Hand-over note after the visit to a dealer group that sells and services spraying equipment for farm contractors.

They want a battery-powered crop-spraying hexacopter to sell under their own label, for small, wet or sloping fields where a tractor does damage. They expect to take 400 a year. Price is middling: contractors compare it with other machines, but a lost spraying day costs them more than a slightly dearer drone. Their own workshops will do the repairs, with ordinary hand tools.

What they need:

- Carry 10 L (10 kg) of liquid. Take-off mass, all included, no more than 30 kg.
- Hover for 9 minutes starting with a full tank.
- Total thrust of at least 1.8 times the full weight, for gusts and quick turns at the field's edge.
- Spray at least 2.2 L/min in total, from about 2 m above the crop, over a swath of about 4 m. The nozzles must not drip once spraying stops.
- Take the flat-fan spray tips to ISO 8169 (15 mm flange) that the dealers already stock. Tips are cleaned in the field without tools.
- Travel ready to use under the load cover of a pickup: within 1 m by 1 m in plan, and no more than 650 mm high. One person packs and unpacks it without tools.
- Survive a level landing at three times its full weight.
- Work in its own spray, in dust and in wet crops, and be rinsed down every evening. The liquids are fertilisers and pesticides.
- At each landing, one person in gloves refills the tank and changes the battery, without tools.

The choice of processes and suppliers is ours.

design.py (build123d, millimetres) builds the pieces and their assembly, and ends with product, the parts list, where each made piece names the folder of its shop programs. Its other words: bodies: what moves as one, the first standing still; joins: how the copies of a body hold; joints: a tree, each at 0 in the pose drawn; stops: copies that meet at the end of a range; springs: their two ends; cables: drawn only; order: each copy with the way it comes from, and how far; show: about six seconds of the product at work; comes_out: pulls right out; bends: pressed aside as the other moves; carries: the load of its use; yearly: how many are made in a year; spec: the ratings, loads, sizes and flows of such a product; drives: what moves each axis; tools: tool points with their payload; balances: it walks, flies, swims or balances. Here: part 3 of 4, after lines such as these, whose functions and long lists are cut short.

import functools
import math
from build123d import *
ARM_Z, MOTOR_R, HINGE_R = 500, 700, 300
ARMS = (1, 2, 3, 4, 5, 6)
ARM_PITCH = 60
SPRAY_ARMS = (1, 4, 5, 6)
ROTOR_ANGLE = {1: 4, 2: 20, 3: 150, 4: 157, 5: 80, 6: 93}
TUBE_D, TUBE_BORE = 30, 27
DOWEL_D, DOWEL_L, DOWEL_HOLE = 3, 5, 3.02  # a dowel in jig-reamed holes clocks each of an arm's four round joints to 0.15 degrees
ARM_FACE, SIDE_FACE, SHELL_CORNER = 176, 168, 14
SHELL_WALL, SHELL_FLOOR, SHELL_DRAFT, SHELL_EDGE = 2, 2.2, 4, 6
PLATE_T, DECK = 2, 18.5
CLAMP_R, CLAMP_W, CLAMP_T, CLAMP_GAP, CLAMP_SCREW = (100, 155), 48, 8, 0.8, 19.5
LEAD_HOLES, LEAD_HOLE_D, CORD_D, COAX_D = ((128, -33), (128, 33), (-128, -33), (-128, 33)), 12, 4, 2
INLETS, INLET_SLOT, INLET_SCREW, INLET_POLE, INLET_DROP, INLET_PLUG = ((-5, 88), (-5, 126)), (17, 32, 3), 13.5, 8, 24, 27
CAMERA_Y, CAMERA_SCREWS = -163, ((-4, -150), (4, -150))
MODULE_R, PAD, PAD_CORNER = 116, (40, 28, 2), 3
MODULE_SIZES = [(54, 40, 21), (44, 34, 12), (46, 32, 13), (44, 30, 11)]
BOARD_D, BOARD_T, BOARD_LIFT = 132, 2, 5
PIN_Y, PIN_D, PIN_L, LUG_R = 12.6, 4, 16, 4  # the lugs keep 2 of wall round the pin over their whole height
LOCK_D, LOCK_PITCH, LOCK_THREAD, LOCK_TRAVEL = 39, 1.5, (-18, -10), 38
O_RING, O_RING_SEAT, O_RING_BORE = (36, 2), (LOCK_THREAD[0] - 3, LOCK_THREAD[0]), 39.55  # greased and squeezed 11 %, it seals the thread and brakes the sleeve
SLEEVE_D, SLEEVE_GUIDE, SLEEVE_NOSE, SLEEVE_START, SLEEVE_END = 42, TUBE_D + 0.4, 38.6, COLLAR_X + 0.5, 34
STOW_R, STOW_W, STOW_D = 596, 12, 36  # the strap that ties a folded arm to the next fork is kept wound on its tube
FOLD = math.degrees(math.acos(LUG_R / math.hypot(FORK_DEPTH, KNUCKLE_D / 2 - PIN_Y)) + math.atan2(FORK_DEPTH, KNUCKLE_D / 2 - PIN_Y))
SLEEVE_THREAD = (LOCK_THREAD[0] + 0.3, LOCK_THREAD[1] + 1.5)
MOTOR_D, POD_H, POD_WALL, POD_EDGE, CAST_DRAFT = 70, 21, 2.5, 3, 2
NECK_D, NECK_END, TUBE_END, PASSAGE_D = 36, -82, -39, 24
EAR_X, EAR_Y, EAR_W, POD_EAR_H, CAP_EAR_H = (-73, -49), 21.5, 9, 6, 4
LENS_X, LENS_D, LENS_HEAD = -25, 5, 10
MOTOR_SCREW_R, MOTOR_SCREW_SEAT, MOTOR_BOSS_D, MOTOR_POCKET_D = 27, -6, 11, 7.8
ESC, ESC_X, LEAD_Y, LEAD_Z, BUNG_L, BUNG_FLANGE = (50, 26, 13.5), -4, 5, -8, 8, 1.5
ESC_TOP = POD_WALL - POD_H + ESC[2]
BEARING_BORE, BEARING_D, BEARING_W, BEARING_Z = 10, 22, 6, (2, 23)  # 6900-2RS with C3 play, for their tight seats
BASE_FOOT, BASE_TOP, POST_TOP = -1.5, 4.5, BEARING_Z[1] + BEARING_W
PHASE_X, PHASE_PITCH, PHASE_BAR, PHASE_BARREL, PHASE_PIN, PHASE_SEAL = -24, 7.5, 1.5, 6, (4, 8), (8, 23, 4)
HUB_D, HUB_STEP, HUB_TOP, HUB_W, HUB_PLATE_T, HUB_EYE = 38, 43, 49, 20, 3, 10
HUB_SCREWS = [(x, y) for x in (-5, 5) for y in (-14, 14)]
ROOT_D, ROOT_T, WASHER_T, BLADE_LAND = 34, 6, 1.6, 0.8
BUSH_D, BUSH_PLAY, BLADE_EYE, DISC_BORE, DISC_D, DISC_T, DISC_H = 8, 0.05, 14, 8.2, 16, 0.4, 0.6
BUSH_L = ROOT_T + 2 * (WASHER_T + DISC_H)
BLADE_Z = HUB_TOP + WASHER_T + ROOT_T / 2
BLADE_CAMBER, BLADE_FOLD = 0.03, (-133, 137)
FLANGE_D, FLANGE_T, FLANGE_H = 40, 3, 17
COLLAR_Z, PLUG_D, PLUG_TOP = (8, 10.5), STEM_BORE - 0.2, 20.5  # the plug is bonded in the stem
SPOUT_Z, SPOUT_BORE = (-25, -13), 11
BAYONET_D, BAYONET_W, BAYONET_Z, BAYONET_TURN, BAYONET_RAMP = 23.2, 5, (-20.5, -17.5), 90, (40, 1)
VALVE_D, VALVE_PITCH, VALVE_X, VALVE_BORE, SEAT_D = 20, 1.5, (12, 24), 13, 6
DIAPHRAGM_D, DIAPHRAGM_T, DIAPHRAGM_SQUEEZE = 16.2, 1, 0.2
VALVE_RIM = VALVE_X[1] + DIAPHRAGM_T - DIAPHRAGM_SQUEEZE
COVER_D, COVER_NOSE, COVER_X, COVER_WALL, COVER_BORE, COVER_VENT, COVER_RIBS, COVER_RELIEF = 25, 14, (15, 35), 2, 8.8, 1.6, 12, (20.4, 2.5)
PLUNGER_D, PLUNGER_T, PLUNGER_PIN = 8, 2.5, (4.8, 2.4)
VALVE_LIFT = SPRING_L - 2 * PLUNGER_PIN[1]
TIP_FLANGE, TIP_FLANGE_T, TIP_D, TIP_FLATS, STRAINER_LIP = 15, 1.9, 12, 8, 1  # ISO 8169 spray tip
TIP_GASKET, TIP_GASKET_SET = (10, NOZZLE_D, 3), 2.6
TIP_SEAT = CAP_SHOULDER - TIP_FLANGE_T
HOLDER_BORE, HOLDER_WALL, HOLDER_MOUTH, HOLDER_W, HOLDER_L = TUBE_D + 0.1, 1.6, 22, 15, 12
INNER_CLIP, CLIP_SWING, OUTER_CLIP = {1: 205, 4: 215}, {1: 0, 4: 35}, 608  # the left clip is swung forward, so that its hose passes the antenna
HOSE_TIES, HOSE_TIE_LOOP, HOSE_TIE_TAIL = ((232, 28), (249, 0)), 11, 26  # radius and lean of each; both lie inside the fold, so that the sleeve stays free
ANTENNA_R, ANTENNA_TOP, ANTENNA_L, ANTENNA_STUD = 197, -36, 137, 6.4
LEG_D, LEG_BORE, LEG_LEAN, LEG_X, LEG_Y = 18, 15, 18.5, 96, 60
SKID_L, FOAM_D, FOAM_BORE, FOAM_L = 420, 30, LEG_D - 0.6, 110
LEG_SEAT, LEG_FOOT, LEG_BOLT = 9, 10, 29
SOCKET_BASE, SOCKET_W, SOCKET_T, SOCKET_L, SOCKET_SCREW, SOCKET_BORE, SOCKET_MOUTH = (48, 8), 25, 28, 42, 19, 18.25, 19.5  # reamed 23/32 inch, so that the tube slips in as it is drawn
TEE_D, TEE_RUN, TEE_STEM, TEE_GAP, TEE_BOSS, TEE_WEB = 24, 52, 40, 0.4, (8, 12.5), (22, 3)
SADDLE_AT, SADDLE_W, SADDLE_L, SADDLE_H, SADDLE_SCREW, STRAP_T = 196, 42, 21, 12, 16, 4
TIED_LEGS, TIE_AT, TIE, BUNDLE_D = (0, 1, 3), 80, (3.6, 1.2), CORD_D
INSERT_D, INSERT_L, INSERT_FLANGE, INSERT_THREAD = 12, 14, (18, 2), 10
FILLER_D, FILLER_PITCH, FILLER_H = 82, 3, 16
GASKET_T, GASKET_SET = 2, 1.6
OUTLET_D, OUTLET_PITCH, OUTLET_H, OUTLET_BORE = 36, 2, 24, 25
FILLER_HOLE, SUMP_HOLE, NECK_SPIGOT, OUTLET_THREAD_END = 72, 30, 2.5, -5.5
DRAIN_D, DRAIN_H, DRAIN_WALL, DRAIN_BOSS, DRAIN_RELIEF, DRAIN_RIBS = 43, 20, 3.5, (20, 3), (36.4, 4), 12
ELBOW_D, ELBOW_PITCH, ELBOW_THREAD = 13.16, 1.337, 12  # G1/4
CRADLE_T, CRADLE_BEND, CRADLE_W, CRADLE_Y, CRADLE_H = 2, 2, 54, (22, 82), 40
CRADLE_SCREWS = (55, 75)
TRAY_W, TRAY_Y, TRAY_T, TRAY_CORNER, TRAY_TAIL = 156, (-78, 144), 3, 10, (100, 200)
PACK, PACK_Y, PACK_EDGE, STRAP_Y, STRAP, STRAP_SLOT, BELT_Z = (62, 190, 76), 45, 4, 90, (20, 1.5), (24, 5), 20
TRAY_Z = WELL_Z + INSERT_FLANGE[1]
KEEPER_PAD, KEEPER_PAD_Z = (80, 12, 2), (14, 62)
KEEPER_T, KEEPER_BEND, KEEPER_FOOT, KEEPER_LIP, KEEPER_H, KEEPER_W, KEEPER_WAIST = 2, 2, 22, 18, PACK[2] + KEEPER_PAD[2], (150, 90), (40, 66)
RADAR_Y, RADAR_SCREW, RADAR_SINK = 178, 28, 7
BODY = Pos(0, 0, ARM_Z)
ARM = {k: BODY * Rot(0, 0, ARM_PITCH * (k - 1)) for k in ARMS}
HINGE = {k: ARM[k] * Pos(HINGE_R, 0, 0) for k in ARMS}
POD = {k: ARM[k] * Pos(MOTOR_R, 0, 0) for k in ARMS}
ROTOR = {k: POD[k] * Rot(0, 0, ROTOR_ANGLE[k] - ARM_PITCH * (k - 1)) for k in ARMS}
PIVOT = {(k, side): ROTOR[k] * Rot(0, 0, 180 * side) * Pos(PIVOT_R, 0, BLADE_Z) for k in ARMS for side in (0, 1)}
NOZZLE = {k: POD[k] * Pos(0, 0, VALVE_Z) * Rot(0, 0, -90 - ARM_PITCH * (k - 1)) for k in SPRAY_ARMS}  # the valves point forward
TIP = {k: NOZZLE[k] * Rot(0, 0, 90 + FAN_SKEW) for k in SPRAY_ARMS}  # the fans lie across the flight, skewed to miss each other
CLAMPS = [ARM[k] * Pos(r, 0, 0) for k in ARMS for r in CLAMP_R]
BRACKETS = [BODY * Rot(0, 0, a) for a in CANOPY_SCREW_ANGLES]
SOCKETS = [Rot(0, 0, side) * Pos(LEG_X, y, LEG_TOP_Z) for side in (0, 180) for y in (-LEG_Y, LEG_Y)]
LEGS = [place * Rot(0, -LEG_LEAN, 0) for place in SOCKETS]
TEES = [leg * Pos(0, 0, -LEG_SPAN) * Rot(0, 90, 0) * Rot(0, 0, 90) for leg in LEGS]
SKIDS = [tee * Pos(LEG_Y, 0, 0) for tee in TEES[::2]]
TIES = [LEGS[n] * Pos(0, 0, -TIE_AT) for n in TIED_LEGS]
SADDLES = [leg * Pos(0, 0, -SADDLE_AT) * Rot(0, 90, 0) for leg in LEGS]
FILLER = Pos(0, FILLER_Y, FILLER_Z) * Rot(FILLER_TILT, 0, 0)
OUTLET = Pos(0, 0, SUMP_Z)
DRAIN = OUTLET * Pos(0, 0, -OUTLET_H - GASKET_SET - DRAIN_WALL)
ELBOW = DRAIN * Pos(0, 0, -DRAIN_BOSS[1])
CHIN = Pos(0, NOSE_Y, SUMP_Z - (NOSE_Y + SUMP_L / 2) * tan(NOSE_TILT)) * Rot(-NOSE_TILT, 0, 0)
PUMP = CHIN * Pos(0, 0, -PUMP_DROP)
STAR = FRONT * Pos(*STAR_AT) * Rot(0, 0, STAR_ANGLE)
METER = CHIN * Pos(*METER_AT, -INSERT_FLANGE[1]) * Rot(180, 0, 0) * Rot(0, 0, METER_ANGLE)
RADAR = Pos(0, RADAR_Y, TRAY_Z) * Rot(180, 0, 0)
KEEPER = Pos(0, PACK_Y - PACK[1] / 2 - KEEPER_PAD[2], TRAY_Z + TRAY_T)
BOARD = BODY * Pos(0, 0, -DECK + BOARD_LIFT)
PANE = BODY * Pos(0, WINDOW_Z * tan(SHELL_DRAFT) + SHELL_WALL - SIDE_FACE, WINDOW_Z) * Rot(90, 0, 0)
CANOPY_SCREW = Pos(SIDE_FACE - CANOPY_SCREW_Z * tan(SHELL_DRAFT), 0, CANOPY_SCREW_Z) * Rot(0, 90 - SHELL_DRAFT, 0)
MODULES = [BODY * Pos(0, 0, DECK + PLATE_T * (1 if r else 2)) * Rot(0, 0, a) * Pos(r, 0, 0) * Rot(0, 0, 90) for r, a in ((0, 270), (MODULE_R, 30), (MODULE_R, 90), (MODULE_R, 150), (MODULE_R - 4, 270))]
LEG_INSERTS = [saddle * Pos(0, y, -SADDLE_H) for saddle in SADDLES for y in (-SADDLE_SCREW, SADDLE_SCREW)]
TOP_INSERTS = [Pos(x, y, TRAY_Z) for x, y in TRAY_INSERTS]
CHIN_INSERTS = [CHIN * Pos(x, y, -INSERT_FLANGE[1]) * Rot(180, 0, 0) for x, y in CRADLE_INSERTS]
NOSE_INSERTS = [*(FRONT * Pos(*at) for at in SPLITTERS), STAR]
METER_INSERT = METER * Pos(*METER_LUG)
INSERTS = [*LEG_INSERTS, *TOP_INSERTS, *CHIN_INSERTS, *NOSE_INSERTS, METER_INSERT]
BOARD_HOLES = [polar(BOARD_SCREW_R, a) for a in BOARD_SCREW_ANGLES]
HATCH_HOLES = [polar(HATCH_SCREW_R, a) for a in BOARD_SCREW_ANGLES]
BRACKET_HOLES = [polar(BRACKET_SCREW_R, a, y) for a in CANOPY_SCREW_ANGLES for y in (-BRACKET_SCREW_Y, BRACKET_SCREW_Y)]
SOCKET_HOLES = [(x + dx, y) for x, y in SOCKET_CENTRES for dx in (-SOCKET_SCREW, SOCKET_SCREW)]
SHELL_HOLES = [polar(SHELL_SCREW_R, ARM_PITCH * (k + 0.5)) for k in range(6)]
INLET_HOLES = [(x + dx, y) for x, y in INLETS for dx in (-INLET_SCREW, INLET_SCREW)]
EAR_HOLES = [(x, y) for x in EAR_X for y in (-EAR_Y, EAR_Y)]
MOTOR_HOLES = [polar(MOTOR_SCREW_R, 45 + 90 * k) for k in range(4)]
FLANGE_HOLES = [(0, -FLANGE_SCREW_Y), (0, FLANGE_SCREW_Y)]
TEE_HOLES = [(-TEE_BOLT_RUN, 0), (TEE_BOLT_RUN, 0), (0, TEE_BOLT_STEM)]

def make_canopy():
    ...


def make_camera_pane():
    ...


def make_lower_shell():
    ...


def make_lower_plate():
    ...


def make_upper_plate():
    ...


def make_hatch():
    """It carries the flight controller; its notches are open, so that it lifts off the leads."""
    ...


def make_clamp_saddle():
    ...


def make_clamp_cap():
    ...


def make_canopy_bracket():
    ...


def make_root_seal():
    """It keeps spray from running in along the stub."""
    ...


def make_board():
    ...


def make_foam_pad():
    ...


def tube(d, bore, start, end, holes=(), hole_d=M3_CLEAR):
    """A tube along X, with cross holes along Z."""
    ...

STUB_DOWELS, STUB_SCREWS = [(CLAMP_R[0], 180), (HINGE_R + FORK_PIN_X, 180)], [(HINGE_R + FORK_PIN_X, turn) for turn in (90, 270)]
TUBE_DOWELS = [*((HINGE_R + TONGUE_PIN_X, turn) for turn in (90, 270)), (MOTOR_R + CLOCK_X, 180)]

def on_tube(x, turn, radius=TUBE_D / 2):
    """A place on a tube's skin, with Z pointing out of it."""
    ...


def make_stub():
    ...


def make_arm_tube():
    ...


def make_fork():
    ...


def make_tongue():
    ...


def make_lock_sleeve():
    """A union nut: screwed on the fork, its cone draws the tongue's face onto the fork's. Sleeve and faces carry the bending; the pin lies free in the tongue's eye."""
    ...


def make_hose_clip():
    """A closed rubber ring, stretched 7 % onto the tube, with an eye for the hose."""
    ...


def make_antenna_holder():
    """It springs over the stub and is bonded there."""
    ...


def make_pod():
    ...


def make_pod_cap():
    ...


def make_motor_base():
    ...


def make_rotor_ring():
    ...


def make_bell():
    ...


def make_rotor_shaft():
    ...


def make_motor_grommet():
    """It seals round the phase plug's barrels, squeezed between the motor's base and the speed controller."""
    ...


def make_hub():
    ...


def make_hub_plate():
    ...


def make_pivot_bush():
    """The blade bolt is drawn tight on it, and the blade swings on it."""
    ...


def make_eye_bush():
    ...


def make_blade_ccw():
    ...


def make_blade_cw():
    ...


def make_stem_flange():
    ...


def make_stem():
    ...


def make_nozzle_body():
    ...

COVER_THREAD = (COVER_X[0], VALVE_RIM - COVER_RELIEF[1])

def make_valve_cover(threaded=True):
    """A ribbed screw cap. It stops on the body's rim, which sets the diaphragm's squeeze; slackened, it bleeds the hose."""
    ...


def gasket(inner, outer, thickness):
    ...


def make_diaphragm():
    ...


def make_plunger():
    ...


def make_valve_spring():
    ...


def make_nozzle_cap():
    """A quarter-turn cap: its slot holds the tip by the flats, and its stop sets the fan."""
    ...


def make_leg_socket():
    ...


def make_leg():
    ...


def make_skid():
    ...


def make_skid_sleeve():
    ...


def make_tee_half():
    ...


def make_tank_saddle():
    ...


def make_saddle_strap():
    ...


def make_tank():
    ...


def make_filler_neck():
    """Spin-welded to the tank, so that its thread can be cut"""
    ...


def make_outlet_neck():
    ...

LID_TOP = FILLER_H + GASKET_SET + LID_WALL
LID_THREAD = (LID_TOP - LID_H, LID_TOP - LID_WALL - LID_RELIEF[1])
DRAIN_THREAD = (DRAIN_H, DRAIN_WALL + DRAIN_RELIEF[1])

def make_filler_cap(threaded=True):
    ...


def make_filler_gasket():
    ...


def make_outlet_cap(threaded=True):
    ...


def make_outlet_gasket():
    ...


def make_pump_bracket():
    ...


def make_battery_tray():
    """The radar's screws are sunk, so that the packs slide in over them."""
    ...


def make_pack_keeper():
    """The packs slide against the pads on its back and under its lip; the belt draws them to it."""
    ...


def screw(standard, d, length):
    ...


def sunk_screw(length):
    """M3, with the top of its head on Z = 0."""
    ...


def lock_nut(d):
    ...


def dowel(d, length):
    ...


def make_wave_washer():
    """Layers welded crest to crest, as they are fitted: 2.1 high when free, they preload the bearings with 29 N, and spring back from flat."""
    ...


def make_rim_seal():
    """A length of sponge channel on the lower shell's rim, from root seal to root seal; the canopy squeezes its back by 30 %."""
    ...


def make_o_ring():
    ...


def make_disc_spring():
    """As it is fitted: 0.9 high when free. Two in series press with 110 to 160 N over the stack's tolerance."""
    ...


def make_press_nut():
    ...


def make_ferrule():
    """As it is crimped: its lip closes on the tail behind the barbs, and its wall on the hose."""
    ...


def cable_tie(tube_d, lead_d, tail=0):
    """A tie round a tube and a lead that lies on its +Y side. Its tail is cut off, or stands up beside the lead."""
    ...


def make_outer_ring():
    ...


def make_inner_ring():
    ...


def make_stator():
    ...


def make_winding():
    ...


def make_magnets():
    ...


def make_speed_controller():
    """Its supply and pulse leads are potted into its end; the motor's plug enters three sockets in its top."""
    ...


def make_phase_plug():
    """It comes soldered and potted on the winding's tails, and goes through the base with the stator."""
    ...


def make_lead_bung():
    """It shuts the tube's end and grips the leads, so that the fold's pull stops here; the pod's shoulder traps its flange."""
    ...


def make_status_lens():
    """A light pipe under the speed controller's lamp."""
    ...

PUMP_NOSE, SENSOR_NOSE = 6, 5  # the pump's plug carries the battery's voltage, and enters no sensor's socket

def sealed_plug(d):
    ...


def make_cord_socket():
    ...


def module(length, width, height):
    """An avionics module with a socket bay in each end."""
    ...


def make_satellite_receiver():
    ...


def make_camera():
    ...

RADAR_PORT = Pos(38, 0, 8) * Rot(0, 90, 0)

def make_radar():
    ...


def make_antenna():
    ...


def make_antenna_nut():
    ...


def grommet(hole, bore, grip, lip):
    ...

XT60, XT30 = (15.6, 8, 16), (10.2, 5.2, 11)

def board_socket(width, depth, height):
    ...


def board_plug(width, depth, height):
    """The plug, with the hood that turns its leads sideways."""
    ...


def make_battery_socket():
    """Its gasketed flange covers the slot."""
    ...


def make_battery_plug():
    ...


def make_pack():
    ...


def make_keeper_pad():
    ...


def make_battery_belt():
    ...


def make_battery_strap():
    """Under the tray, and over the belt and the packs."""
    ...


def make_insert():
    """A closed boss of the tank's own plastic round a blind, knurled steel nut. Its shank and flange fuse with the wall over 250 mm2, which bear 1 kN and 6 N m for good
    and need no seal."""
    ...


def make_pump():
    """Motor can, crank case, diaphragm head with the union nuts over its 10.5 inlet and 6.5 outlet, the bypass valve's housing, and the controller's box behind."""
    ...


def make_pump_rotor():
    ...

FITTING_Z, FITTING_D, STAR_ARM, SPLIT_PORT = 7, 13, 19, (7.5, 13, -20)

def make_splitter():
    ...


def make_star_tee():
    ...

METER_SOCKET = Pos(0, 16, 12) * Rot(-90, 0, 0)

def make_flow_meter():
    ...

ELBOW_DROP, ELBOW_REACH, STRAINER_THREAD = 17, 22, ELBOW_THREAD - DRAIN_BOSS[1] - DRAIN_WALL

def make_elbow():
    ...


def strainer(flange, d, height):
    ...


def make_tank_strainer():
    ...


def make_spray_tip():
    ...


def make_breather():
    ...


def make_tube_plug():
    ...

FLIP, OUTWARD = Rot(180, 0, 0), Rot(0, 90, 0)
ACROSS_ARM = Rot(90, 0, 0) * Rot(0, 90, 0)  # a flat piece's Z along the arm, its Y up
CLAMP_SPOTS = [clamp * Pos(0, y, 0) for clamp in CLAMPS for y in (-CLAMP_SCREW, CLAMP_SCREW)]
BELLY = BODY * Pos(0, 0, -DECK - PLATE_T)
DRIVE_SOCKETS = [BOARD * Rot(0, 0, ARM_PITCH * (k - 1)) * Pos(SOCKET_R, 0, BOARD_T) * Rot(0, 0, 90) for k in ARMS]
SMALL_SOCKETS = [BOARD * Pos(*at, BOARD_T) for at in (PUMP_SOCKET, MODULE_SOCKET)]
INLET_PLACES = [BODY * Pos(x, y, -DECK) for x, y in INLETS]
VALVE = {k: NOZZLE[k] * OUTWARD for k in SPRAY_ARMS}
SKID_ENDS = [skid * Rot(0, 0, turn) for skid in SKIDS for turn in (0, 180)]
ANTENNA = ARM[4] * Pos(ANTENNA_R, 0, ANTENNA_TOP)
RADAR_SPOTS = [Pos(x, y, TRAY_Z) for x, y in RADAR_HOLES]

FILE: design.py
CHEEKS = [PUMP * Pos(side * (CRADLE_W / 2 + CRADLE_T), y, 0) * Rot(0, 90 * side, 0) for side in (-1, 1) for y in CRADLE_SCREWS]
CLIPS = [*((k, OUTER_CLIP) for k in SPRAY_ARMS), *INNER_CLIP.items()]
CLIP_PLACES = [ARM[k] * Pos(r, 0, 0) * Rot(CLIP_SWING[k] if r < HINGE_R else 0, 0, 0) for k, r in CLIPS]
FRONT_ARMS = {5: -1, 6: 1}  # and the side of the machine that each is on
HOSE_TIE_PLACES = [ARM[k] * Pos(r, 0, 0) * Rot(side * lean, 0, 0) for k, side in FRONT_ARMS.items() for r, lean in HOSE_TIES]
DOWELS = [ARM[k] * on_tube(*spot, radius - DOWEL_L) for k in ARMS for spot, radius in zip(STUB_DOWELS + TUBE_DOWELS, (DECK, TUBE_D / 2, TUBE_D / 2 - 0.1, TUBE_D / 2 - 0.1, NECK_D / 2))]
CORD_JOINT = Location(Plane((120, -167, 171), z_dir=(4, 3, 3)))
CORD_PLUGS = [CORD_JOINT, RADAR * RADAR_PORT, METER * METER_SOCKET]
KEEPER_PADS = [*(KEEPER * Pos(0, 0, z) * Rot(-90, 0, 0) for z in KEEPER_PAD_Z), KEEPER * Pos(0, KEEPER_LIP - KEEPER_PAD[1] / 2, KEEPER_H) * FLIP]
MOUNT_GRIPS = ((TOP_INSERTS[:2], TRAY_T + KEEPER_T), (TOP_INSERTS[2:], TRAY_T), (CHIN_INSERTS, CRADLE_T), ([METER_INSERT], 3))
CLOCKWISE = (1, 3, 5)

# Every screw that goes into a metal thread is set with medium threadlocker; the nuts have nylon inserts
SCREWS = {
    "Saddle screw": ("ISO7380", 3, 8), "Clamp screw": ("ISO4762", 3, 30), "Board screw": ("ISO7380", 3, 16), "Inlet screw": ("ISO7380", 3, 6), "Shell screw": ("ISO7380", 3, 10), "Bracket screw": ("ISO7380", 3, 5),
    "Canopy screw": ("ISO7380", 3, 5), "Camera screw": ("ISO4762", 2, 6), "Stub screw": ("ISO7380", 3, 5), "Pod screw": ("ISO4762", 3, 10),
    "Motor screw": ("ISO4762", 4, 10), "End screw": ("ISO7380", 6, 12), "Hub screw": ("ISO4762", 3, 10), "Blade bolt": ("ISO7380", 5, 20), "Flange screw": ("ISO7380", 3, 8),
    "Socket screw": ("ISO7380", 4, 10), "Leg bolt": ("ISO4762", 4, 35), "Tee bolt": ("ISO7380", 3, 30), "Tank screw": ("ISO4762", 4, 25), "Mount screw": ("ISO7380", 4, 10),
    "Cheek screw": ("ISO7380", 4, 8), "Fitting screw": ("ISO7380", 4, 20), "Hatch screw": ("ISO7380", 3, 6),
}

if __name__ == "__main__":
    s = {name: screw(*size) for name, size in SCREWS.items()}
    saddle, clamp_cap, bracket, seal, pad = make_clamp_saddle(), make_clamp_cap(), make_canopy_bracket(), make_root_seal(), make_foam_pad()
    stub, arm_tube, fork, tongue, sleeve, pin, clip = make_stub(), make_arm_tube(), make_fork(), make_tongue(), make_lock_sleeve(), dowel(PIN_D, PIN_L), make_hose_clip()
    pod, pod_cap, esc, base, stator, winding = make_pod(), make_pod_cap(), make_speed_controller(), make_motor_base(), make_stator(), make_winding()
    outer_ring, inner_ring, wave_washer, end_washer = make_outer_ring(), make_inner_ring(), make_wave_washer(), gasket(6.4, 12, 1.6)
    phase_plug, motor_grommet, bung, lens, clocking_dowel = make_phase_plug(), make_motor_grommet(), make_lead_bung(), make_status_lens(), dowel(DOWEL_D, DOWEL_L)
    shaft, bell, rotor_ring, magnets, hub, hub_plate = make_rotor_shaft(), make_bell(), make_rotor_ring(), make_magnets(), make_hub(), make_hub_plate()
    blade_cw, blade_ccw, blade_washer, disc_spring, bush = make_blade_cw(), make_blade_ccw(), gasket(8.4, 16, WASHER_T), make_disc_spring(), make_pivot_bush()
    o_ring, press_nut, ferrule, eye_bush, rim_seal, stow_strap = make_o_ring(), make_press_nut(), make_ferrule(), make_eye_bush(), make_rim_seal(), tube(STOW_D, TUBE_D, -STOW_W / 2, STOW_W / 2)
    leg_tie, hose_tie, sensor_plug, radar_screw = cable_tie(LEG_D, BUNDLE_D), cable_tie(TUBE_D, HOSE_TIE_LOOP, HOSE_TIE_TAIL), sealed_plug(SENSOR_NOSE), sunk_screw(8)
    flange, stem, nozzle, cover, diaphragm, plunger = make_stem_flange(), make_stem(), make_nozzle_body(), make_valve_cover(), make_diaphragm(), make_plunger()
    spring, nozzle_cap, tip, tip_gasket, tip_strainer = make_valve_spring(), make_nozzle_cap(), make_spray_tip(), gasket(*TIP_GASKET), strainer(TIP_FLANGE, SPOUT_BORE - 2.6, 8.5)
    leg_socket, leg, tee, skid, foam, tube_plug = make_leg_socket(), make_leg(), make_tee_half(), make_skid(), make_skid_sleeve(), make_tube_plug()
    tank_saddle, saddle_strap, insert, splitter, pack = make_tank_saddle(), make_saddle_strap(), make_insert(), make_splitter(), make_pack()
    drive_socket, drive_plug, small_socket, small_plug = board_socket(*XT60), board_plug(*XT60), board_socket(*XT30), board_plug(*XT30)
    battery_socket, battery_plug, board_spacer, keeper_pad = make_battery_socket(), make_battery_plug(), gasket(3.2, 7, BOARD_LIFT), make_keeper_pad()
    plate_grommet, coax_grommet = grommet(LEAD_HOLE_D, CORD_D, PLATE_T, 1.5), grommet(LEAD_HOLE_D, COAX_D, PLATE_T, 1.5)
    assembly = Compound(children=[
        BELLY * make_lower_plate(),  # Lower plate-1
        BODY * Pos(0, 0, DECK) * make_upper_plate(),  # Upper plate-1
        *[BODY * Pos(x, y, DECK) * press_nut for x, y in HATCH_HOLES],  # Press nut
        BODY * Pos(0, 0, DECK + PLATE_T) * make_hatch(),  # Hatch-1
        *[BODY * Pos(x, y, DECK + 2 * PLATE_T) * s["Hatch screw"] for x, y in HATCH_HOLES],  # Hatch screw
        BODY * make_lower_shell(),  # Lower shell-1
        *[BELLY * Pos(x, y, -SHELL_FLOOR) * FLIP * s["Shell screw"] for x, y in SHELL_HOLES],  # Shell screw
        *[BELLY * Pos(x, y, PLATE_T) * lock_nut(3) for x, y in SHELL_HOLES],  # Shell nut
        *[ARM[k] * rim_seal for k in ARMS],  # Rim seal
        BODY * make_canopy(),  # Canopy-1
        PANE * make_camera_pane(),  # Camera pane-1
        *[place * FLIP * ACROSS_ARM * saddle for place in CLAMPS],  # Clamp saddle
        *[place * ACROSS_ARM * clamp_cap for place in CLAMPS],  # Clamp cap
        *[place * Pos(0, 0, -DECK - PLATE_T) * FLIP * s["Saddle screw"] for place in CLAMP_SPOTS],  # Saddle screw
        *[place * Pos(0, 0, DECK + PLATE_T) * s["Clamp screw"] for place in CLAMP_SPOTS],  # Clamp screw
        *[place * bracket for place in BRACKETS],  # Canopy bracket
        *[BODY * Pos(x, y, DECK + PLATE_T) * s["Bracket screw"] for x, y in BRACKET_HOLES],  # Bracket screw
        *[place * CANOPY_SCREW * s["Canopy screw"] for place in BRACKETS],  # Canopy screw
        BOARD * make_board(),  # Distribution board-1
        *[BODY * Pos(x, y, -DECK) * board_spacer for x, y in BOARD_HOLES],  # Board spacer
        *[BELLY * Pos(x, y) * FLIP * s["Board screw"] for x, y in BOARD_HOLES],  # Board screw
        *[BOARD * Pos(x, y, BOARD_T) * lock_nut(3) for x, y in BOARD_HOLES],  # Board nut
        *[place * drive_socket for place in DRIVE_SOCKETS],  # Drive socket
        *[place * drive_plug for place in DRIVE_SOCKETS],  # Drive plug
        *[place * small_socket for place in SMALL_SOCKETS],  # Small socket
        *[place * small_plug for place in SMALL_SOCKETS],  # Small plug
        *[place * battery_socket for place in INLET_PLACES],  # Battery socket
        *[place * battery_plug for place in INLET_PLACES],  # Battery plug
        *[BELLY * Pos(x, y) * FLIP * s["Inlet screw"] for x, y in INLET_HOLES],  # Inlet screw
        *[BELLY * Pos(x, y) * plate_grommet for x, y in LEAD_HOLES[:3]],  # Grommet
        BELLY * Pos(*LEAD_HOLES[3]) * coax_grommet,  # Coax grommet-1
        *[place * pad for place in MODULES],  # Foam pad
        MODULES[0] * Pos(0, 0, PAD[2]) * module(*MODULE_SIZES[0]),  # Flight controller-1
        MODULES[1] * Pos(0, 0, PAD[2]) * module(*MODULE_SIZES[1]),  # Power module-1
        MODULES[2] * Pos(0, 0, PAD[2]) * module(*MODULE_SIZES[2]),  # Bus hub-1
        MODULES[3] * Pos(0, 0, PAD[2]) * module(*MODULE_SIZES[3]),  # Radio receiver-1
        MODULES[4] * Pos(0, 0, PAD[2]) * make_satellite_receiver(),  # Satellite receiver-1
        BODY * make_camera(),  # Camera-1
        *[BODY * Pos(x, y, DECK + PLATE_T) * s["Camera screw"] for x, y in CAMERA_SCREWS],  # Camera screw

        ARM[4] * Pos(ANTENNA_R, 0, 0) * ACROSS_ARM * make_antenna_holder(),  # Antenna holder-1
        ANTENNA * make_antenna(),  # Antenna-1
        ANTENNA * Pos(0, 0, HOLDER_WALL) * make_antenna_nut(),  # Antenna nut-1
        *[ARM[k] * stub for k in ARMS],  # Stub
        *[ARM[k] * Pos(ARM_FACE, 0, 0) * OUTWARD * seal for k in ARMS],  # Root seal
        *[HINGE[k] * fork for k in ARMS],  # Fork
        *[HINGE[k] * Pos(sum(O_RING_SEAT) / 2, 0, 0) * OUTWARD * o_ring for k in ARMS],  # Sleeve O-ring
        *[HINGE[k] * tongue for k in ARMS],  # Tongue
        *[HINGE[k] * Pos(0, PIN_Y, -PIN_L / 2) * pin for k in ARMS],  # Hinge pin
        *[HINGE[k] * sleeve for k in ARMS],  # Lock sleeve
        *[ARM[k] * arm_tube for k in ARMS],  # Arm tube
        *[ARM[k] * on_tube(*spot) * s["Stub screw"] for k in ARMS for spot in STUB_SCREWS],  # Stub screw
        *[place * clocking_dowel for place in DOWELS],  # Dowel
        *[ARM[k] * Pos(STOW_R, 0, 0) * stow_strap for k in ARMS],  # Stow strap
        *[POD[k] * Pos(TUBE_END, 0, 0) * bung for k in ARMS],  # Lead bung
        *[POD[k] * pod for k in ARMS],  # Pod
        *[POD[k] * pod_cap for k in ARMS],  # Pod cap
        *[POD[k] * Pos(x, y, CAP_EAR_H + CLAMP_GAP) * s["Pod screw"] for k in ARMS for x, y in EAR_HOLES],  # Pod screw
        *[POD[k] * Pos(LENS_X, 0, -POD_H) * lens for k in ARMS],  # Status lens
        *[POD[k] * Pos(ESC_X, 0, POD_WALL - POD_H) * esc for k in ARMS],  # Speed controller
        *[POD[k] * base for k in ARMS],  # Motor base
        *[POD[k] * Pos(x, y, MOTOR_SCREW_SEAT) * FLIP * s["Motor screw"] for k in ARMS for x, y in MOTOR_HOLES],  # Motor screw
        *[POD[k] * Pos(0, 0, (ESC_TOP + BASE_FOOT - PHASE_SEAL[2]) / 2) * motor_grommet for k in ARMS],  # Motor grommet
        *[POD[k] * phase_plug for k in ARMS],  # Phase plug
        *[POD[k] * stator for k in ARMS],  # Stator
        *[POD[k] * winding for k in ARMS],  # Winding
        *[POD[k] * Pos(0, 0, z) * outer_ring for k in ARMS for z in BEARING_Z],  # Bearing outer ring
        *[POD[k] * Pos(0, 0, z) * inner_ring for k in ARMS for z in BEARING_Z],  # Bearing inner ring
        *[ROTOR[k] * Pos(0, 0, POST_TOP) * wave_washer for k in ARMS],  # Wave washer
        *[ROTOR[k] * Pos(0, 0, BEARING_Z[0] - 1.6) * end_washer for k in ARMS],  # End washer
        *[ROTOR[k] * Pos(0, 0, BEARING_Z[0] - 1.6) * FLIP * s["End screw"] for k in ARMS],  # End screw
        *[ROTOR[k] * shaft for k in ARMS],  # Rotor shaft
        *[ROTOR[k] * bell for k in ARMS],  # Bell
        *[ROTOR[k] * rotor_ring for k in ARMS],  # Rotor ring
        *[ROTOR[k] * magnets for k in ARMS],  # Magnets
        *[ROTOR[k] * hub for k in ARMS],  # Hub
        *[ROTOR[k] * Pos(x, y, HUB_STEP) * s["Hub screw"] for k in ARMS for x, y in HUB_SCREWS],  # Hub screw
        *[ROTOR[k] * Pos(0, 0, HUB_TOP + BUSH_L) * hub_plate for k in ARMS],  # Hub plate
        *[place * blade_cw for (k, side), place in PIVOT.items() if k in CLOCKWISE],  # Blade CW
        *[place * blade_ccw for (k, side), place in PIVOT.items() if k not in CLOCKWISE],  # Blade CCW
        *[place * eye_bush for place in PIVOT.values()],  # Eye bush
        *[place * Pos(0, 0, z) * blade_washer for place in PIVOT.values() for z in (-ROOT_T / 2 - WASHER_T, ROOT_T / 2)],  # Blade washer
        *[place * Pos(0, 0, ROOT_T / 2 + WASHER_T + DISC_H) * Rot(turn, 0, 0) * Pos(0, 0, -DISC_H) * disc_spring for place in PIVOT.values() for turn in (0, 180)],  # Disc spring
        *[place * Pos(0, 0, HUB_TOP - BLADE_Z) * bush for place in PIVOT.values()],  # Pivot bush
        *[place * Pos(0, 0, HUB_TOP - BLADE_Z + BUSH_L + HUB_PLATE_T) * s["Blade bolt"] for place in PIVOT.values()],  # Blade bolt
        *[POD[k] * Pos(0, 0, -POD_H) * flange for k in SPRAY_ARMS],  # Stem flange
        *[POD[k] * Pos(x, y, -POD_H - FLANGE_T) * FLIP * s["Flange screw"] for k in SPRAY_ARMS for x, y in FLANGE_HOLES],  # Flange screw
        *[POD[k] * stem for k in SPRAY_ARMS],  # Stem
        *[NOZZLE[k] * nozzle for k in SPRAY_ARMS],  # Nozzle body
        *[NOZZLE[k] * Pos(0, 0, PLUG_TOP) * ferrule for k in SPRAY_ARMS],  # Hose ferrule
        *[VALVE[k] * Pos(0, 0, VALVE_X[1]) * diaphragm for k in SPRAY_ARMS],  # Diaphragm
        *[VALVE[k] * Pos(0, 0, VALVE_X[1] + DIAPHRAGM_T) * plunger for k in SPRAY_ARMS],  # Plunger
        *[VALVE[k] * Pos(0, 0, VALVE_X[1] + DIAPHRAGM_T + PLUNGER_T) * spring for k in SPRAY_ARMS],  # Valve spring
        *[VALVE[k] * cover for k in SPRAY_ARMS],  # Valve cover
        *[TIP[k] * Pos(0, 0, SPOUT_Z[0]) * tip_strainer for k in SPRAY_ARMS],  # Tip strainer
        *[TIP[k] * Pos(0, 0, SPOUT_Z[0] - (TIP_GASKET[2] + TIP_GASKET_SET) / 2) * tip_gasket for k in SPRAY_ARMS],  # Tip gasket
        *[TIP[k] * Pos(0, 0, TIP_SEAT) * tip for k in SPRAY_ARMS],  # Spray tip
        *[TIP[k] * nozzle_cap for k in SPRAY_ARMS],  # Nozzle cap
        *[place * ACROSS_ARM * clip for place in CLIP_PLACES],  # Hose clip
        *[place * ACROSS_ARM * hose_tie for place in HOSE_TIE_PLACES],  # Hose tie
        *[place * leg_socket for place in SOCKETS],  # Leg socket
        *[BODY * Pos(x, y, -DECK) * s["Socket screw"] for x, y in SOCKET_HOLES],  # Socket screw
        *[place * leg for place in LEGS],  # Leg
        *[place * leg_tie for place in TIES],  # Cable tie
        *[place * Pos(0, 0, -LEG_BOLT) * Rot(turn, 0, 0) * Pos(0, 0, SOCKET_T / 2) * s["Leg bolt"] for place, turn in zip(LEGS, (90, -90) * 2)],  # Leg bolt
        *[place * Pos(0, 0, -LEG_BOLT) * Rot(-turn, 0, 0) * Pos(0, 0, SOCKET_T / 2) * lock_nut(4) for place, turn in zip(LEGS, (90, -90) * 2)],  # Leg nut
        *[place * Rot(0, turn, 0) * tee for place in TEES for turn in (0, 180)],  # Tee half
        *[place * Pos(x, y, TEE_BOSS[1]) * s["Tee bolt"] for place in TEES for x, y in TEE_HOLES],  # Tee bolt
        *[place * Pos(x, y, -TEE_BOSS[1]) * FLIP * lock_nut(3) for place in TEES for x, y in TEE_HOLES],  # Tee nut
        *[place * skid for place in SKIDS],  # Skid
        *[place * Pos((SKID_L - FOAM_L) / 2, 0, 0) * foam for place in SKID_ENDS],  # Skid sleeve
        *[place * Pos(SKID_L / 2, 0, 0) * OUTWARD * tube_plug for place in SKID_ENDS],  # Skid plug
        *[place * tank_saddle for place in SADDLES],  # Tank saddle
        *[place * saddle_strap for place in SADDLES],  # Saddle strap
        *[place * Pos(0, 0, SADDLE_H + CLAMP_GAP / 2 + STRAP_T) * s["Tank screw"] for place in LEG_INSERTS],  # Tank screw
        make_tank(),  # Tank-1
        *[place * insert for place in INSERTS],  # Tank insert
        FILLER * make_filler_neck(),  # Filler neck-1
        FILLER * Pos(0, 0, FILLER_H + (GASKET_SET - GASKET_T) / 2) * make_filler_gasket(),  # Filler gasket-1
        FILLER * make_filler_cap(),  # Filler cap-1
        FILLER * Pos(0, 0, LID_TOP) * make_breather(),  # Breather-1
        OUTLET * make_outlet_neck(),  # Outlet neck-1
        DRAIN * Pos(0, 0, DRAIN_WALL + (GASKET_SET - GASKET_T) / 2) * make_outlet_gasket(),  # Outlet gasket-1
        DRAIN * make_outlet_cap(),  # Outlet cap-1
        DRAIN * Pos(0, 0, DRAIN_WALL) * make_tank_strainer(),  # Tank strainer-1
        ELBOW * make_elbow(),  # Outlet elbow-1
        CHIN * make_pump_bracket(),  # Pump bracket-1
        PUMP * make_pump(),  # Pump-1
        PUMP * make_pump_rotor(),  # Pump rotor-1
        *[place * s["Cheek screw"] for place in CHEEKS],  # Cheek screw
        *[place * splitter for place in NOSE_INSERTS[:2]],  # Splitter
        STAR * make_star_tee(),  # Star tee-1
        METER * make_flow_meter(),  # Flow meter-1
        *[place * Pos(0, 0, 2 * FITTING_Z - 1) * s["Fitting screw"] for place in NOSE_INSERTS],  # Fitting screw
        RADAR * make_radar(),  # Radar-1
        CORD_JOINT * make_cord_socket(),  # Cord socket-1
        CORD_JOINT * sealed_plug(PUMP_NOSE),  # Cord plug-1
        *[place * sensor_plug for place in CORD_PLUGS[1:]],  # Sensor plug
        Pos(0, 0, TRAY_Z) * make_battery_tray(),  # Battery tray-1
        KEEPER * make_pack_keeper(),  # Pack keeper-1
        *[place * keeper_pad for place in KEEPER_PADS],  # Keeper pad
        *[place * Pos(0, 0, grip) * s["Mount screw"] for places, grip in MOUNT_GRIPS for place in places],  # Mount screw
        *[place * Pos(0, 0, TRAY_T) * radar_screw for place in RADAR_SPOTS],  # Radar screw
        *[Pos(x * PACK[0] / 2, PACK_Y, TRAY_Z + TRAY_T) * pack for x in (-1, 1)],  # Battery pack
        KEEPER * Pos(0, 0, BELT_Z) * make_battery_belt(),  # Battery belt-1
        Pos(0, STRAP_Y, TRAY_Z + TRAY_T) * Rot(90, 0, 0) * make_battery_strap(),  # Battery strap-1
    ])


# ======== Product

def names(piece, *numbers):
    return [f"{piece}-{n}" for n in numbers]


def nth(piece, k, each=1):
    """The copies of a piece that belong to the k-th unit, which has so many of them."""
    return names(piece, *range((k - 1) * each + 1, k * each + 1))


def every(piece, count):
    return nth(piece, 1, count)


def point(place, x=0, y=0, z=0):
    return [round(v, 3) for v in (place * Pos(x, y, z)).position]


def way(place, x=0, y=0, z=0):
    return [round(v, 5) for v in ((place * Pos(x, y, z)).position - place.position).normalized()]


def put(copies, place=None, direction=None, travel=40, **more):
    """A step of the assembly: the copies come from that direction of that place."""
    copies = [copies] if isinstance(copies, str) else copies
    return {"put": copies, **({"from": way(place, *direction), "travel": travel} if place else {}), **more}


def thread(male, d, pitch, start, end):
    return {"male": male, "d": d, "pitch": pitch, "from": list(start), "to": list(end)}


def made(material, finish, **more):
    return {"material": material, "finish": finish, **more}


def bought(name, finish, material, grams, **more):
    return {"bought": name, "finish": finish, "material": material, "grams": grams, **more}


UP, DOWN, OUT, IN = (0, 0, 1), (0, 0, -1), (1, 0, 0), (-1, 0, 0)
SPRAY = {k: n for n, k in enumerate(SPRAY_ARMS, 1)}
NEXT = {k: k % 6 + 1 for k in ARMS}
CARBON = "phenolic laminate"
HARD_AL = "aluminium 7075-T6"
AL, BLACK, CARBON_LOOK, NYLON_BLACK = "aluminium 6061-T6", "#26272c anodised", "#2b2c30 plastic", "#1d1e21 plastic"
PAINTED = "#26272c paint"
MOTOR = "frameless brushless outrunner motor 6215, 180 rpm/V, 48 V 2000 W, with three-pole 4 mm bullet plug"
PUMP_UNIT = "brushless diaphragm pump with motor and controller, 48 V 60 W, 5 L/min, built-in 4.5 bar bypass valve, IP67"

MADE = {
    "Lower plate": made(HARD_AL, BLACK), "Upper plate": made(CARBON, CARBON_LOOK), "Hatch": made(CARBON, CARBON_LOOK), "Battery tray": made(CARBON, CARBON_LOOK),
    "Lower shell": made("ASA", "#f1f0ee plastic"), "Canopy": made("ASA", "#f1f0ee plastic"),
    "Camera pane": made("acrylic", "#151518 plastic"),  # smoked, so that the camera sees through it
    "Clamp saddle": made(AL, BLACK), "Clamp cap": made(AL, BLACK), "Canopy bracket": made("aluminium 5052-H32", "aluminium"),
    "Distribution board": made("FR4", "#15181a plastic"), "Foam pad": made("foam", "#303030 foam"), "Antenna holder": made("PA12", NYLON_BLACK, flexible=True),
    "Stub": made(AL, BLACK), "Arm tube": made(AL, BLACK), "Root seal": made("rubber EPDM", "black rubber"),
    "Fork": made(HARD_AL, BLACK, threads=[thread(True, LOCK_D, LOCK_PITCH, (LOCK_THREAD[1], 0, 0), (LOCK_THREAD[0], 0, 0))]), "Tongue": made(HARD_AL, BLACK),
    "Lock sleeve": made(AL, BLACK, threads=[thread(False, LOCK_D, LOCK_PITCH, (SLEEVE_THREAD[0], 0, 0), (SLEEVE_THREAD[1], 0, 0))]),
    "Pod": made("aluminium A380", PAINTED), "Pod cap": made("aluminium A380", PAINTED), "Motor base": made(AL, BLACK), "Motor grommet": made("silicone", "black rubber"),
    "Rotor shaft": made("stainless steel 303", "stainless steel"), "Bell": made(AL, BLACK), "Rotor ring": made("mild steel S235", PAINTED),
    "Hub": made(HARD_AL, "aluminium"), "Hub plate": made(HARD_AL, BLACK), "Pivot bush": made("stainless steel 303", "stainless steel"),
    "Blade CW": made("PA6-GF30", "#303236 plastic"), "Blade CCW": made("PA6-GF30", "#303236 plastic"),
    "Stem flange": made(AL, BLACK), "Stem": made(CARBON, CARBON_LOOK), "Hose clip": made("rubber EPDM", "black rubber"),
    "Nozzle body": made("PA6-GF30", NYLON_BLACK, threads=[thread(True, VALVE_D, VALVE_PITCH, (VALVE_RIM, 0, 0), (COVER_X[0] - 1, 0, 0))]),
    "Diaphragm": made("rubber EPDM", "black rubber"), "Plunger": made("acetal (POM)", "white plastic"), "Valve spring": made("stainless steel 304", "stainless steel"),
    "Valve cover": made("PA6-GF30", NYLON_BLACK, threads=[thread(False, VALVE_D, VALVE_PITCH, (0, 0, COVER_THREAD[0]), (0, 0, COVER_THREAD[1]))]),
    "Nozzle cap": made("PA6", "#12a56b plastic"),
    "Leg socket": made("aluminium 6063-T6", BLACK), "Leg": made(AL, BLACK), "Skid": made(AL, BLACK), "Skid sleeve": made("foam", "#222222 foam"),
    "Tee half": made("PA6-GF30", NYLON_BLACK), "Tank saddle": made("aluminium 6063-T6", BLACK), "Saddle strap": made("aluminium 6063-T6", BLACK),
    "Tank": made("HDPE", "#e6e1dc plastic"),  # a UV-stabilised grade
    "Filler neck": made("HDPE", "#e6e1dc plastic", threads=[thread(True, FILLER_D, FILLER_PITCH, (0, 0, FILLER_H), (0, 0, 0))]),
    "Filler cap": made("PP", "#1670d0 plastic", threads=[thread(False, FILLER_D, FILLER_PITCH, (0, 0, LID_THREAD[0]), (0, 0, LID_THREAD[1]))]),
    "Outlet neck": made("HDPE", "#e6e1dc plastic", threads=[thread(True, OUTLET_D, OUTLET_PITCH, (0, 0, -OUTLET_H), (0, 0, OUTLET_THREAD_END))]),
    "Outlet cap": made("PP", "#e6e1dc plastic", threads=[thread(False, OUTLET_D, OUTLET_PITCH, (0, 0, DRAIN_THREAD[0]), (0, 0, DRAIN_THREAD[1])),
                                                         thread(False, ELBOW_D, ELBOW_PITCH, (0, 0, -DRAIN_BOSS[1]), (0, 0, DRAIN_WALL))]),
    "Filler gasket": made("rubber EPDM", "black rubber"), "Outlet gasket": made("rubber EPDM", "black rubber"), "Pump bracket": made("aluminium 5052-H32", BLACK),
    "Pack keeper": made("aluminium 5052-H32", BLACK),
}
BOUGHT = {
    **{name: {"bought": f"{standard} M{d}x{length}", "finish": "stainless steel"} for name, (standard, d, length) in SCREWS.items()},
    **{name: {"bought": "ISO10511 M3", "finish": "stainless steel"} for name in ("Board nut", "Shell nut", "Tee nut")},
    "Leg nut": {"bought": "ISO10511 M4", "finish": "stainless steel"},
    "Radar screw": {"bought": "ISO10642 M3x8", "finish": "stainless steel"}, "Dowel": {"bought": f"ISO2338 {DOWEL_D}x{DOWEL_L}", "finish": "stainless steel"},
    "Wave washer": bought("wave spring washer 10.2 x 13.8 x 0.25, three waves, four layers crest to crest, 2.1 high", "stainless steel", "stainless spring steel 301", 0.5, flexible=True),
    "Eye bush": bought(f"bronze bush {BUSH_D} x {BLADE_EYE} x {ROOT_T}, knurled for moulding in", "bronze", "phosphor bronze", 5.5),
    "Rim seal": bought("self-adhesive sponge edge channel for 2 mm sheet, 150 long", "#f1f0ee foam", "foam", 1),
    "Stow strap": bought("hook-and-loop strap 12 x 300", "#161616 fabric", "fabric", 2), "Hose tie": bought("cable tie 3.6 x 150", NYLON_BLACK, "PA6", 0.6, flexible=True),
    "Lead bung": bought("split three-hole cable grommet for a 27 bore", "black rubber", "rubber EPDM", 5), "Status lens": bought("light pipe 5 with domed lens", "#3fd98a plastic", "PC", 0.4),
    "Cord plug": bought("keyed IP67 cord plug, four poles, 60 V 5 A", NYLON_BLACK, "PA6", 2), "Cord socket": bought("keyed IP67 cord socket, four poles, 60 V 5 A", NYLON_BLACK, "PA6", 2),
    "Sensor plug": bought("small keyed IP67 cord plug, four poles, 30 V 1 A", NYLON_BLACK, "PA6", 2),
    "End washer": {"bought": "ISO7089 M6", "finish": "stainless steel"}, "Blade washer": {"bought": f"NYLON M{BUSH_D}"},
    "Disc spring": bought("disc spring DIN 2093 C 16 x 8.2 x 0.4", "stainless steel", "stainless spring steel 301", 0.5, flexible=True),
    "Hinge pin": bought(f"hardened dowel pin ISO 8734 {PIN_D} m6 x {PIN_L}", "stainless steel", "stainless steel 420", 1.6),
    "Sleeve O-ring": {"bought": f"ORING {O_RING[0]}x{O_RING[1]}", "material": "rubber EPDM"},
    "Press nut": bought("knurled broaching nut M3 for laminate", "stainless steel", "stainless steel 303", 0.3, threads=[thread(False, 3, 0.5, (0, 0, 1.5), (0, 0, -1.5))]),
    "Cable tie": bought("cable tie 3.6 x 100", NYLON_BLACK, "PA6", 0.4, flexible=True), "Hose ferrule": bought("crimp ferrule for 8 mm hose", "stainless steel", "stainless steel 304", 1, set=True),
    "Bearing outer ring": {"bought": "BEARING 6900"}, "Bearing inner ring": {"bought": "BEARING 6900"},
    "Stator": bought(MOTOR, "steel", "steel", 140), "Winding": bought(MOTOR, "copper", "copper", 70), "Magnets": bought(MOTOR, "nickel", "neodymium", 38), "Phase plug": bought(MOTOR, NYLON_BLACK, "PA6", 6),
    "Speed controller": bought("potted sensorless speed controller with supply leads and phase sockets, 12S 48 V 80 A, IP67", "#3a3d42 plastic", "epoxy", 45),
    "Board spacer": bought("nylon spacer 7 x 3.2 x 5", "white plastic", "PA6", 0.2),
    "Drive socket": bought("XT60 board socket, 60 A", "#f0b400 plastic", "PA6", 3.5), "Drive plug": bought("XT60 lead plug with angled hood, 60 A", "#f0b400 plastic", "PA6", 4),
    "Small socket": bought("XT30 board socket, 15 A", "#f0b400 plastic", "PA6", 1), "Small plug": bought("XT30 lead plug with angled hood, 15 A", "#f0b400 plastic", "PA6", 1.5),
    "Battery socket": bought("QS10 panel socket with flange gasket, 180 A continuous, 380 A peak", NYLON_BLACK, "PA6", 28, threads=[thread(False, 3, 0.5, (x, 0, 0), (x, 0, 4)) for x in (-INLET_SCREW, INLET_SCREW)]),
    "Battery plug": bought("QS10 anti-spark lead plug, 180 A continuous, 380 A peak", NYLON_BLACK, "PA6", 26),
    "Grommet": bought("split rubber grommet 12 x 4 x 2", "black rubber", "rubber EPDM", 0.9), "Coax grommet": bought("split rubber grommet 12 x 2 x 2", "black rubber", "rubber EPDM", 0.9),
    "Flight controller": bought("flight controller with inertial unit and barometer, 5 V 3 W", "#30333a paint", "aluminium", 56),
    "Power module": bought("power module 48 V to 5 V 4 A and 12 V 1 A", "#30333a paint", "aluminium", 35), "Bus hub": bought("CAN bus hub module, 12 V 1 W", "#30333a plastic", "ABS", 22),
    "Radio receiver": bought("radio receiver and video link 2.4 GHz, 5 V 1 W", "#47546e plastic", "ABS", 20), "Satellite receiver": bought("satellite receiver with compass, 5 V", "#202225 plastic", "ABS", 35),
    "Camera": bought("camera 5 V 1 W", "#151518 plastic", "ABS", 8, threads=[thread(False, 2, 0.4, (x, y, DECK), (x, y, DECK - 5)) for x, y in CAMERA_SCREWS]),
    "Antenna": bought("rod antenna 2.4 GHz with SMA bulkhead", NYLON_BLACK, "TPU", 12, threads=[thread(True, ANTENNA_STUD, 0.706, (0, 0, 0), (0, 0, 9))]),
    "Antenna nut": bought("SMA bulkhead nut 1/4-36", "brass", "brass", 0.5, threads=[thread(False, ANTENNA_STUD, 0.706, (0, 0, 0), (0, 0, 2))]),
    "Radar": bought("terrain radar sensor 24 GHz, 12 V 2 W", "#202225 plastic", "ABS", 70, threads=[thread(False, 3, 0.5, (x, 0, 0), (x, 0, 8)) for x in (-RADAR_SCREW, RADAR_SCREW)]),
    "Tip strainer": bought("nozzle strainer, 50 mesh", "#2f63b5 plastic", "PP", 0.6), "Tip gasket": bought("nozzle cap gasket 19 x 10 x 3", "black rubber", "rubber EPDM", 0.7),
    "Spray tip": bought("flat-fan spray tip 110-015", "#12a56b plastic", "acetal (POM)", 1), "Skid plug": bought("rubber tube plug 18", "black rubber", "rubber EPDM", 2),
    "Tank insert": bought("spin-weld boss 18 with blind stainless M4 insert", "#e6e1dc plastic", "HDPE", 4, threads=[thread(False, 4, 0.7, (0, 0, 0), (0, 0, -INSERT_THREAD))]),
    "Breather": bought("snap-in breather valve 8", "white plastic", "PP", 1.2),
    "Tank strainer": bought("suction strainer G1/4, 50 mesh", "stainless steel", "stainless steel 316", 12, threads=[thread(False, ELBOW_D, ELBOW_PITCH, (0, 0, 0), (0, 0, STRAINER_THREAD))]),
    "Outlet elbow": bought("push-fit swivel elbow 12 x G1/4 with sealing ring", NYLON_BLACK, "acetal (POM)", 16, threads=[thread(True, ELBOW_D, ELBOW_PITCH, (0, 0, 0), (0, 0, ELBOW_THREAD))]),
    "Pump": bought(PUMP_UNIT, "#202126 plastic", "PA6-GF30", 290, threads=[thread(False, 4, 0.7, (x * CRADLE_W / 2, y, 0), (x * (CRADLE_W / 2 - 8), y, 0)) for x in (-1, 1) for y in CRADLE_SCREWS]),
    "Pump rotor": bought(PUMP_UNIT, "steel", "steel", 100),
    "Splitter": bought("push-fit Y fitting 8", "#2c2c2e plastic", "acetal (POM)", 9), "Star tee": bought("push-fit three-way fitting 8", "#2c2c2e plastic", "acetal (POM)", 9),
    "Flow meter": bought("turbine flow sensor with push-fit ports, 0.3 to 6 L/min, 5 V", "white plastic", "acetal (POM)", 25),
    "Battery pack": bought("lithium polymer battery 6S 22.2 V 16 Ah 25C, with protection and thermistor", "#34383c plastic", "lithium polymer", 2050),
    "Keeper pad": bought("self-adhesive foam tape 12 x 2, 80 long", "#303030 foam", "foam", 0.3),
    "Battery strap": bought("hook-and-loop strap 20 x 500", "#161616 fabric", "fabric", 10), "Battery belt": bought("hook-and-loop strap 20 x 750", "#161616 fabric", "fabric", 15),
}


def blade_copy(k, side):
    return f"Blade {'CW' if k in CLOCKWISE else 'CCW'}-{(k - 1) // 2 * 2 + side + 1}"


def arm_copies(k):
    copies = [f"{piece}-{k}" for piece in ("Tongue", "Arm tube", "Pod", "Pod cap", "Stow strap", "Lead bung", "Status lens", "Speed controller", "Motor base", "Motor grommet", "Phase plug", "Stator", "Winding")]
    copies += nth("Dowel", k, 5)[2:] + nth("Pod screw", k, 4) + nth("Motor screw", k, 4) + nth("Bearing outer ring", k, 2)
    if n := SPRAY.get(k):
        copies += [f"{piece}-{n}" for piece in ("Stem flange", "Stem", "Nozzle body", "Hose ferrule", "Valve spring", "Valve cover")]
        copies += nth("Flange screw", n, 2) + [f"Hose clip-{n}"]
    return copies


def rotor_copies(k):
    copies = [f"{piece}-{k}" for piece in ("Bell", "Rotor shaft", "Rotor ring", "Magnets", "Wave washer", "End washer", "End screw", "Hub", "Hub plate")]
    return copies + nth("Bearing inner ring", k, 2) + nth("Hub screw", k, 4) + nth("Blade washer", k, 4) + nth("Disc spring", k, 4) + nth("Pivot bush", k, 2) + nth("Blade bolt", k, 2)


def arm_joins(k):
    joins = [("Hinge pin", "Fork", "glue"), ("Fork", "Stub", "glue"), ("Tongue", "Arm tube", "glue"), ("Root seal", "Stub", "press"), ("Pod", "Arm tube", "clamp"), ("Pod cap", "Arm tube", "clamp"),
             ("Stow strap", "Arm tube", "tie"), ("Lead bung", "Arm tube", "press"), ("Status lens", "Pod", "glue"), ("Speed controller", "Pod", "glue"), ("Phase plug", "Motor base", "glue"),
             ("Motor grommet", "Phase plug", "press"), ("Stator", "Motor base", "glue"), ("Rotor shaft", "Bell", "press"), ("Bell", "Rotor ring", "glue"), ("Magnets", "Rotor ring", "glue")]
    dowels = zip(nth("Dowel", k, 5), (f"Clamp saddle-{2 * k - 1}", *(f"{piece}-{k}" for piece in ("Fork", "Tongue", "Tongue", "Pod"))))
    pairs = [(ring, "Motor base", "press") for ring in nth("Bearing outer ring", k, 2)]
    locked = [(f"End screw-{k}", "Rotor shaft"), *((screw, "Bell") for screw in nth("Hub screw", k, 4)), *((bolt, "Hub") for bolt in nth("Blade bolt", k, 2))]
    return [*([f"{a}-{k}", f"{b}-{k}", how] for a, b, how in joins), *([a, f"{b}-{k}", "glue"] for a, b in locked), *([a, f"{b}-{k}", how] for a, b, how in pairs), *([a, b, "glue"] for a, b in dowels),
            *([blade_copy(k, side), bush, "overmould"] for side, bush in enumerate(nth("Eye bush", k, 2))), [f"Rim seal-{k}", "Lower shell-1", "glue"]]


def nozzle_joins(n):
    return [[f"Stem-{n}", f"Stem flange-{n}", "glue"], [f"Stem-{n}", f"Nozzle body-{n}", "glue"], [f"Hose ferrule-{n}", f"Nozzle body-{n}", "crimp"]]


LOCK_RUN, LOCK_PARK = SLEEVE_THREAD[1] - SLEEVE_THREAD[0], STOW_R - STOW_W / 2 - HINGE_R - SLEEVE_END
LOCK_TURNS = 360 * LOCK_RUN / LOCK_PITCH
ALONG_ARM = {k: (ARM_PITCH * (k - 1) - ROTOR_ANGLE[k] + 90) % 180 - 90 for k in ARMS}
PART_FOLD = 88


def arm_joints(k):
    """The lock comes off first; an arm folds fully once the next one is partly folded and the blades are turned out of the way."""
    n = NEXT[k]
    return [
        # The sleeve holds the arm open; folded, it is tied to the next fork with its stow strap
        {"name": f"fold {k}", "type": "hinge", "on": "frame", "moves": f"arm {k}", "at": point(HINGE[k], y=PIN_Y), "axis": UP, "range": [0, FOLD], "holds_by": [f"Lock sleeve-{k}", f"Fork-{k}"],
         "after": {f"lock {k}.slide": LOCK_TRAVEL, f"rotor {k}": ALONG_ARM[k], f"lock {n}.slide": LOCK_TRAVEL, f"rotor {n}": ALONG_ARM[n] + 90, f"rotor {NEXT[n]}": ALONG_ARM[NEXT[n]] + 90, f"fold {n}": PART_FOLD}},
        # The sleeve unscrews from the fork in six turns, and then slides out along the tube, with which it folds
        {"name": f"lock {k}", "type": "turn-slide", "on": f"arm {k}", "moves": f"sleeve {k}", "at": point(HINGE[k]), "axis": way(HINGE[k], *OUT), "range": [0, LOCK_PARK]},
        {"name": f"rotor {k}", "type": "hinge", "on": f"arm {k}", "moves": f"rotor {k}", "at": point(POD[k]), "axis": UP},
        *({"name": f"blade {k}{'ab'[side]}", "type": "hinge", "on": f"rotor {k}", "moves": f"blade {k}{'ab'[side]}", "at": point(PIVOT[k, side]), "axis": UP if k not in CLOCKWISE else DOWN, "range": list(BLADE_FOLD),
           "holds_by": [f"Blade washer-{4 * k - 2 + 2 * side}", blade_copy(k, side)]} for side in (0, 1)),
    ]


def nozzle_joints(k):
    """The anti-drip valve, which 4.5 N of spring keeps shut up to 0.7 bar, and the cap, which comes off for cleaning."""
    return [
        {"name": f"valve {k}", "type": "slide", "on": f"arm {k}", "moves": f"valve {k}", "at": point(VALVE[k], z=VALVE_X[1]), "axis": way(VALVE[k], *UP), "range": [0, VALVE_LIFT], "holds_by": "load"},
        # The quarter turn that frees the cap; it is then drawn off
        {"name": f"cap {k}", "type": "hinge", "on": f"arm {k}", "moves": f"cap {k}", "at": point(NOZZLE[k]), "axis": DOWN, "range": [0, BAYONET_TURN], "holds_by": [f"Tip gasket-{SPRAY[k]}", f"Nozzle body-{SPRAY[k]}"]},
    ]


def arm_steps(k):
    """The controller is plugged on the motor in the open, and goes into the pod with it; later the motor lifts out of its sockets."""
    one, arm, dowels = lambda piece: f"{piece}-{k}", ARM[k], nth("Dowel", k, 5)
    lower, upper = ([f"Bearing outer ring-{n}", f"Bearing inner ring-{n}"] for n in (2 * k - 1, 2 * k))
    clips = lambda way, inner, travel: [put(f"Hose clip-{n}", arm, way, travel) for n, (on, r) in enumerate(CLIPS, 1) if on == k and (r < HINGE_R) == inner]
    left, right = (0, 1, 0), (0, -1, 0)
    return [
        {"group": f"bell {k}", "steps": [put(one("Bell")), put(one("Rotor shaft"), arm, UP, 45), put(one("Rotor ring"), arm, DOWN), put(one("Magnets"), arm, DOWN)]},
        {"group": f"motor {k}", "steps": [put(one("Motor base")), put(upper, arm, UP), put(lower, arm, DOWN), put([one("Stator"), one("Winding"), one("Phase plug")], arm, UP), put(one("Wave washer"), arm, UP),
                                          put(f"@bell {k}", arm, UP), put(one("End washer"), arm, DOWN), put(one("End screw"), arm, DOWN), put(one("Motor grommet"), arm, DOWN), put(one("Speed controller"), arm, DOWN)]},
        {"group": f"drive {k}", "steps": [put(one("Pod")), put(one("Status lens"), arm, DOWN), put(dowels[4], arm, DOWN), put(f"@motor {k}", arm, UP), put(nth("Motor screw", k, 4), arm, DOWN)]},
        {"group": f"arm {k}", "steps": [put(one("Fork")), put(one("Sleeve O-ring"), arm, OUT), put(one("Tongue"), arm, OUT), put(one("Hinge pin"), arm, UP), put(one("Stub"), arm, IN), put(dowels[1], arm, DOWN),
                                        put(f"Stub screw-{2 * k - 1}", arm, right), put(f"Stub screw-{2 * k}", arm, left), put(one("Arm tube"), arm, OUT), put(dowels[2], arm, right), put(dowels[3], arm, left),
                                        put(one("Lock sleeve"), arm, OUT, 400), *clips(OUT, False, 70), *clips(IN, True, 140), put(one("Root seal"), arm, IN, 110), put(one("Lead bung"), arm, OUT),
                                        put(f"@drive {k}", arm, DOWN, 70), put(one("Pod cap"), arm, UP, 50), put(nth("Pod screw", k, 4), arm, UP, 50), put(one("Stow strap"), in_place="wound")]},
        put(dowels[0], arm, UP), put(f"@arm {k}", arm, UP, 60),
    ]

def nozzle_steps(k, n):
    """The hose is crimped on before the stem is bonded; stem, nozzle and hose are changed together, by two screws and a push-fit port."""
    one, arm = lambda piece: f"{piece}-{n}", ARM[k]
    return [
        {"group": f"cap {n}", "steps": [put(one("Nozzle cap")), put(one("Spray tip"), arm, UP, 25), put(one("Tip gasket"), arm, UP, 25)]},
        {"group": f"nozzle {n}", "steps": [put(one("Nozzle body")), *(put(one(piece), NOZZLE[k], OUT, 25) for piece in ("Diaphragm", "Plunger", "Valve spring", "Valve cover")),
                                           put(one("Tip strainer"), arm, DOWN, 25), put(f"@cap {n}", arm, DOWN, 25, turn={"at": point(NOZZLE[k]), "axis": DOWN, "angle": BAYONET_TURN}),
                                           put(one("Hose ferrule"), arm, UP), put(one("Stem"), arm, UP), put(one("Stem flange"), arm, UP)]},
        put(f"@nozzle {n}", arm, DOWN), put(nth("Flange screw", n, 2), arm, DOWN, 20),
    ]
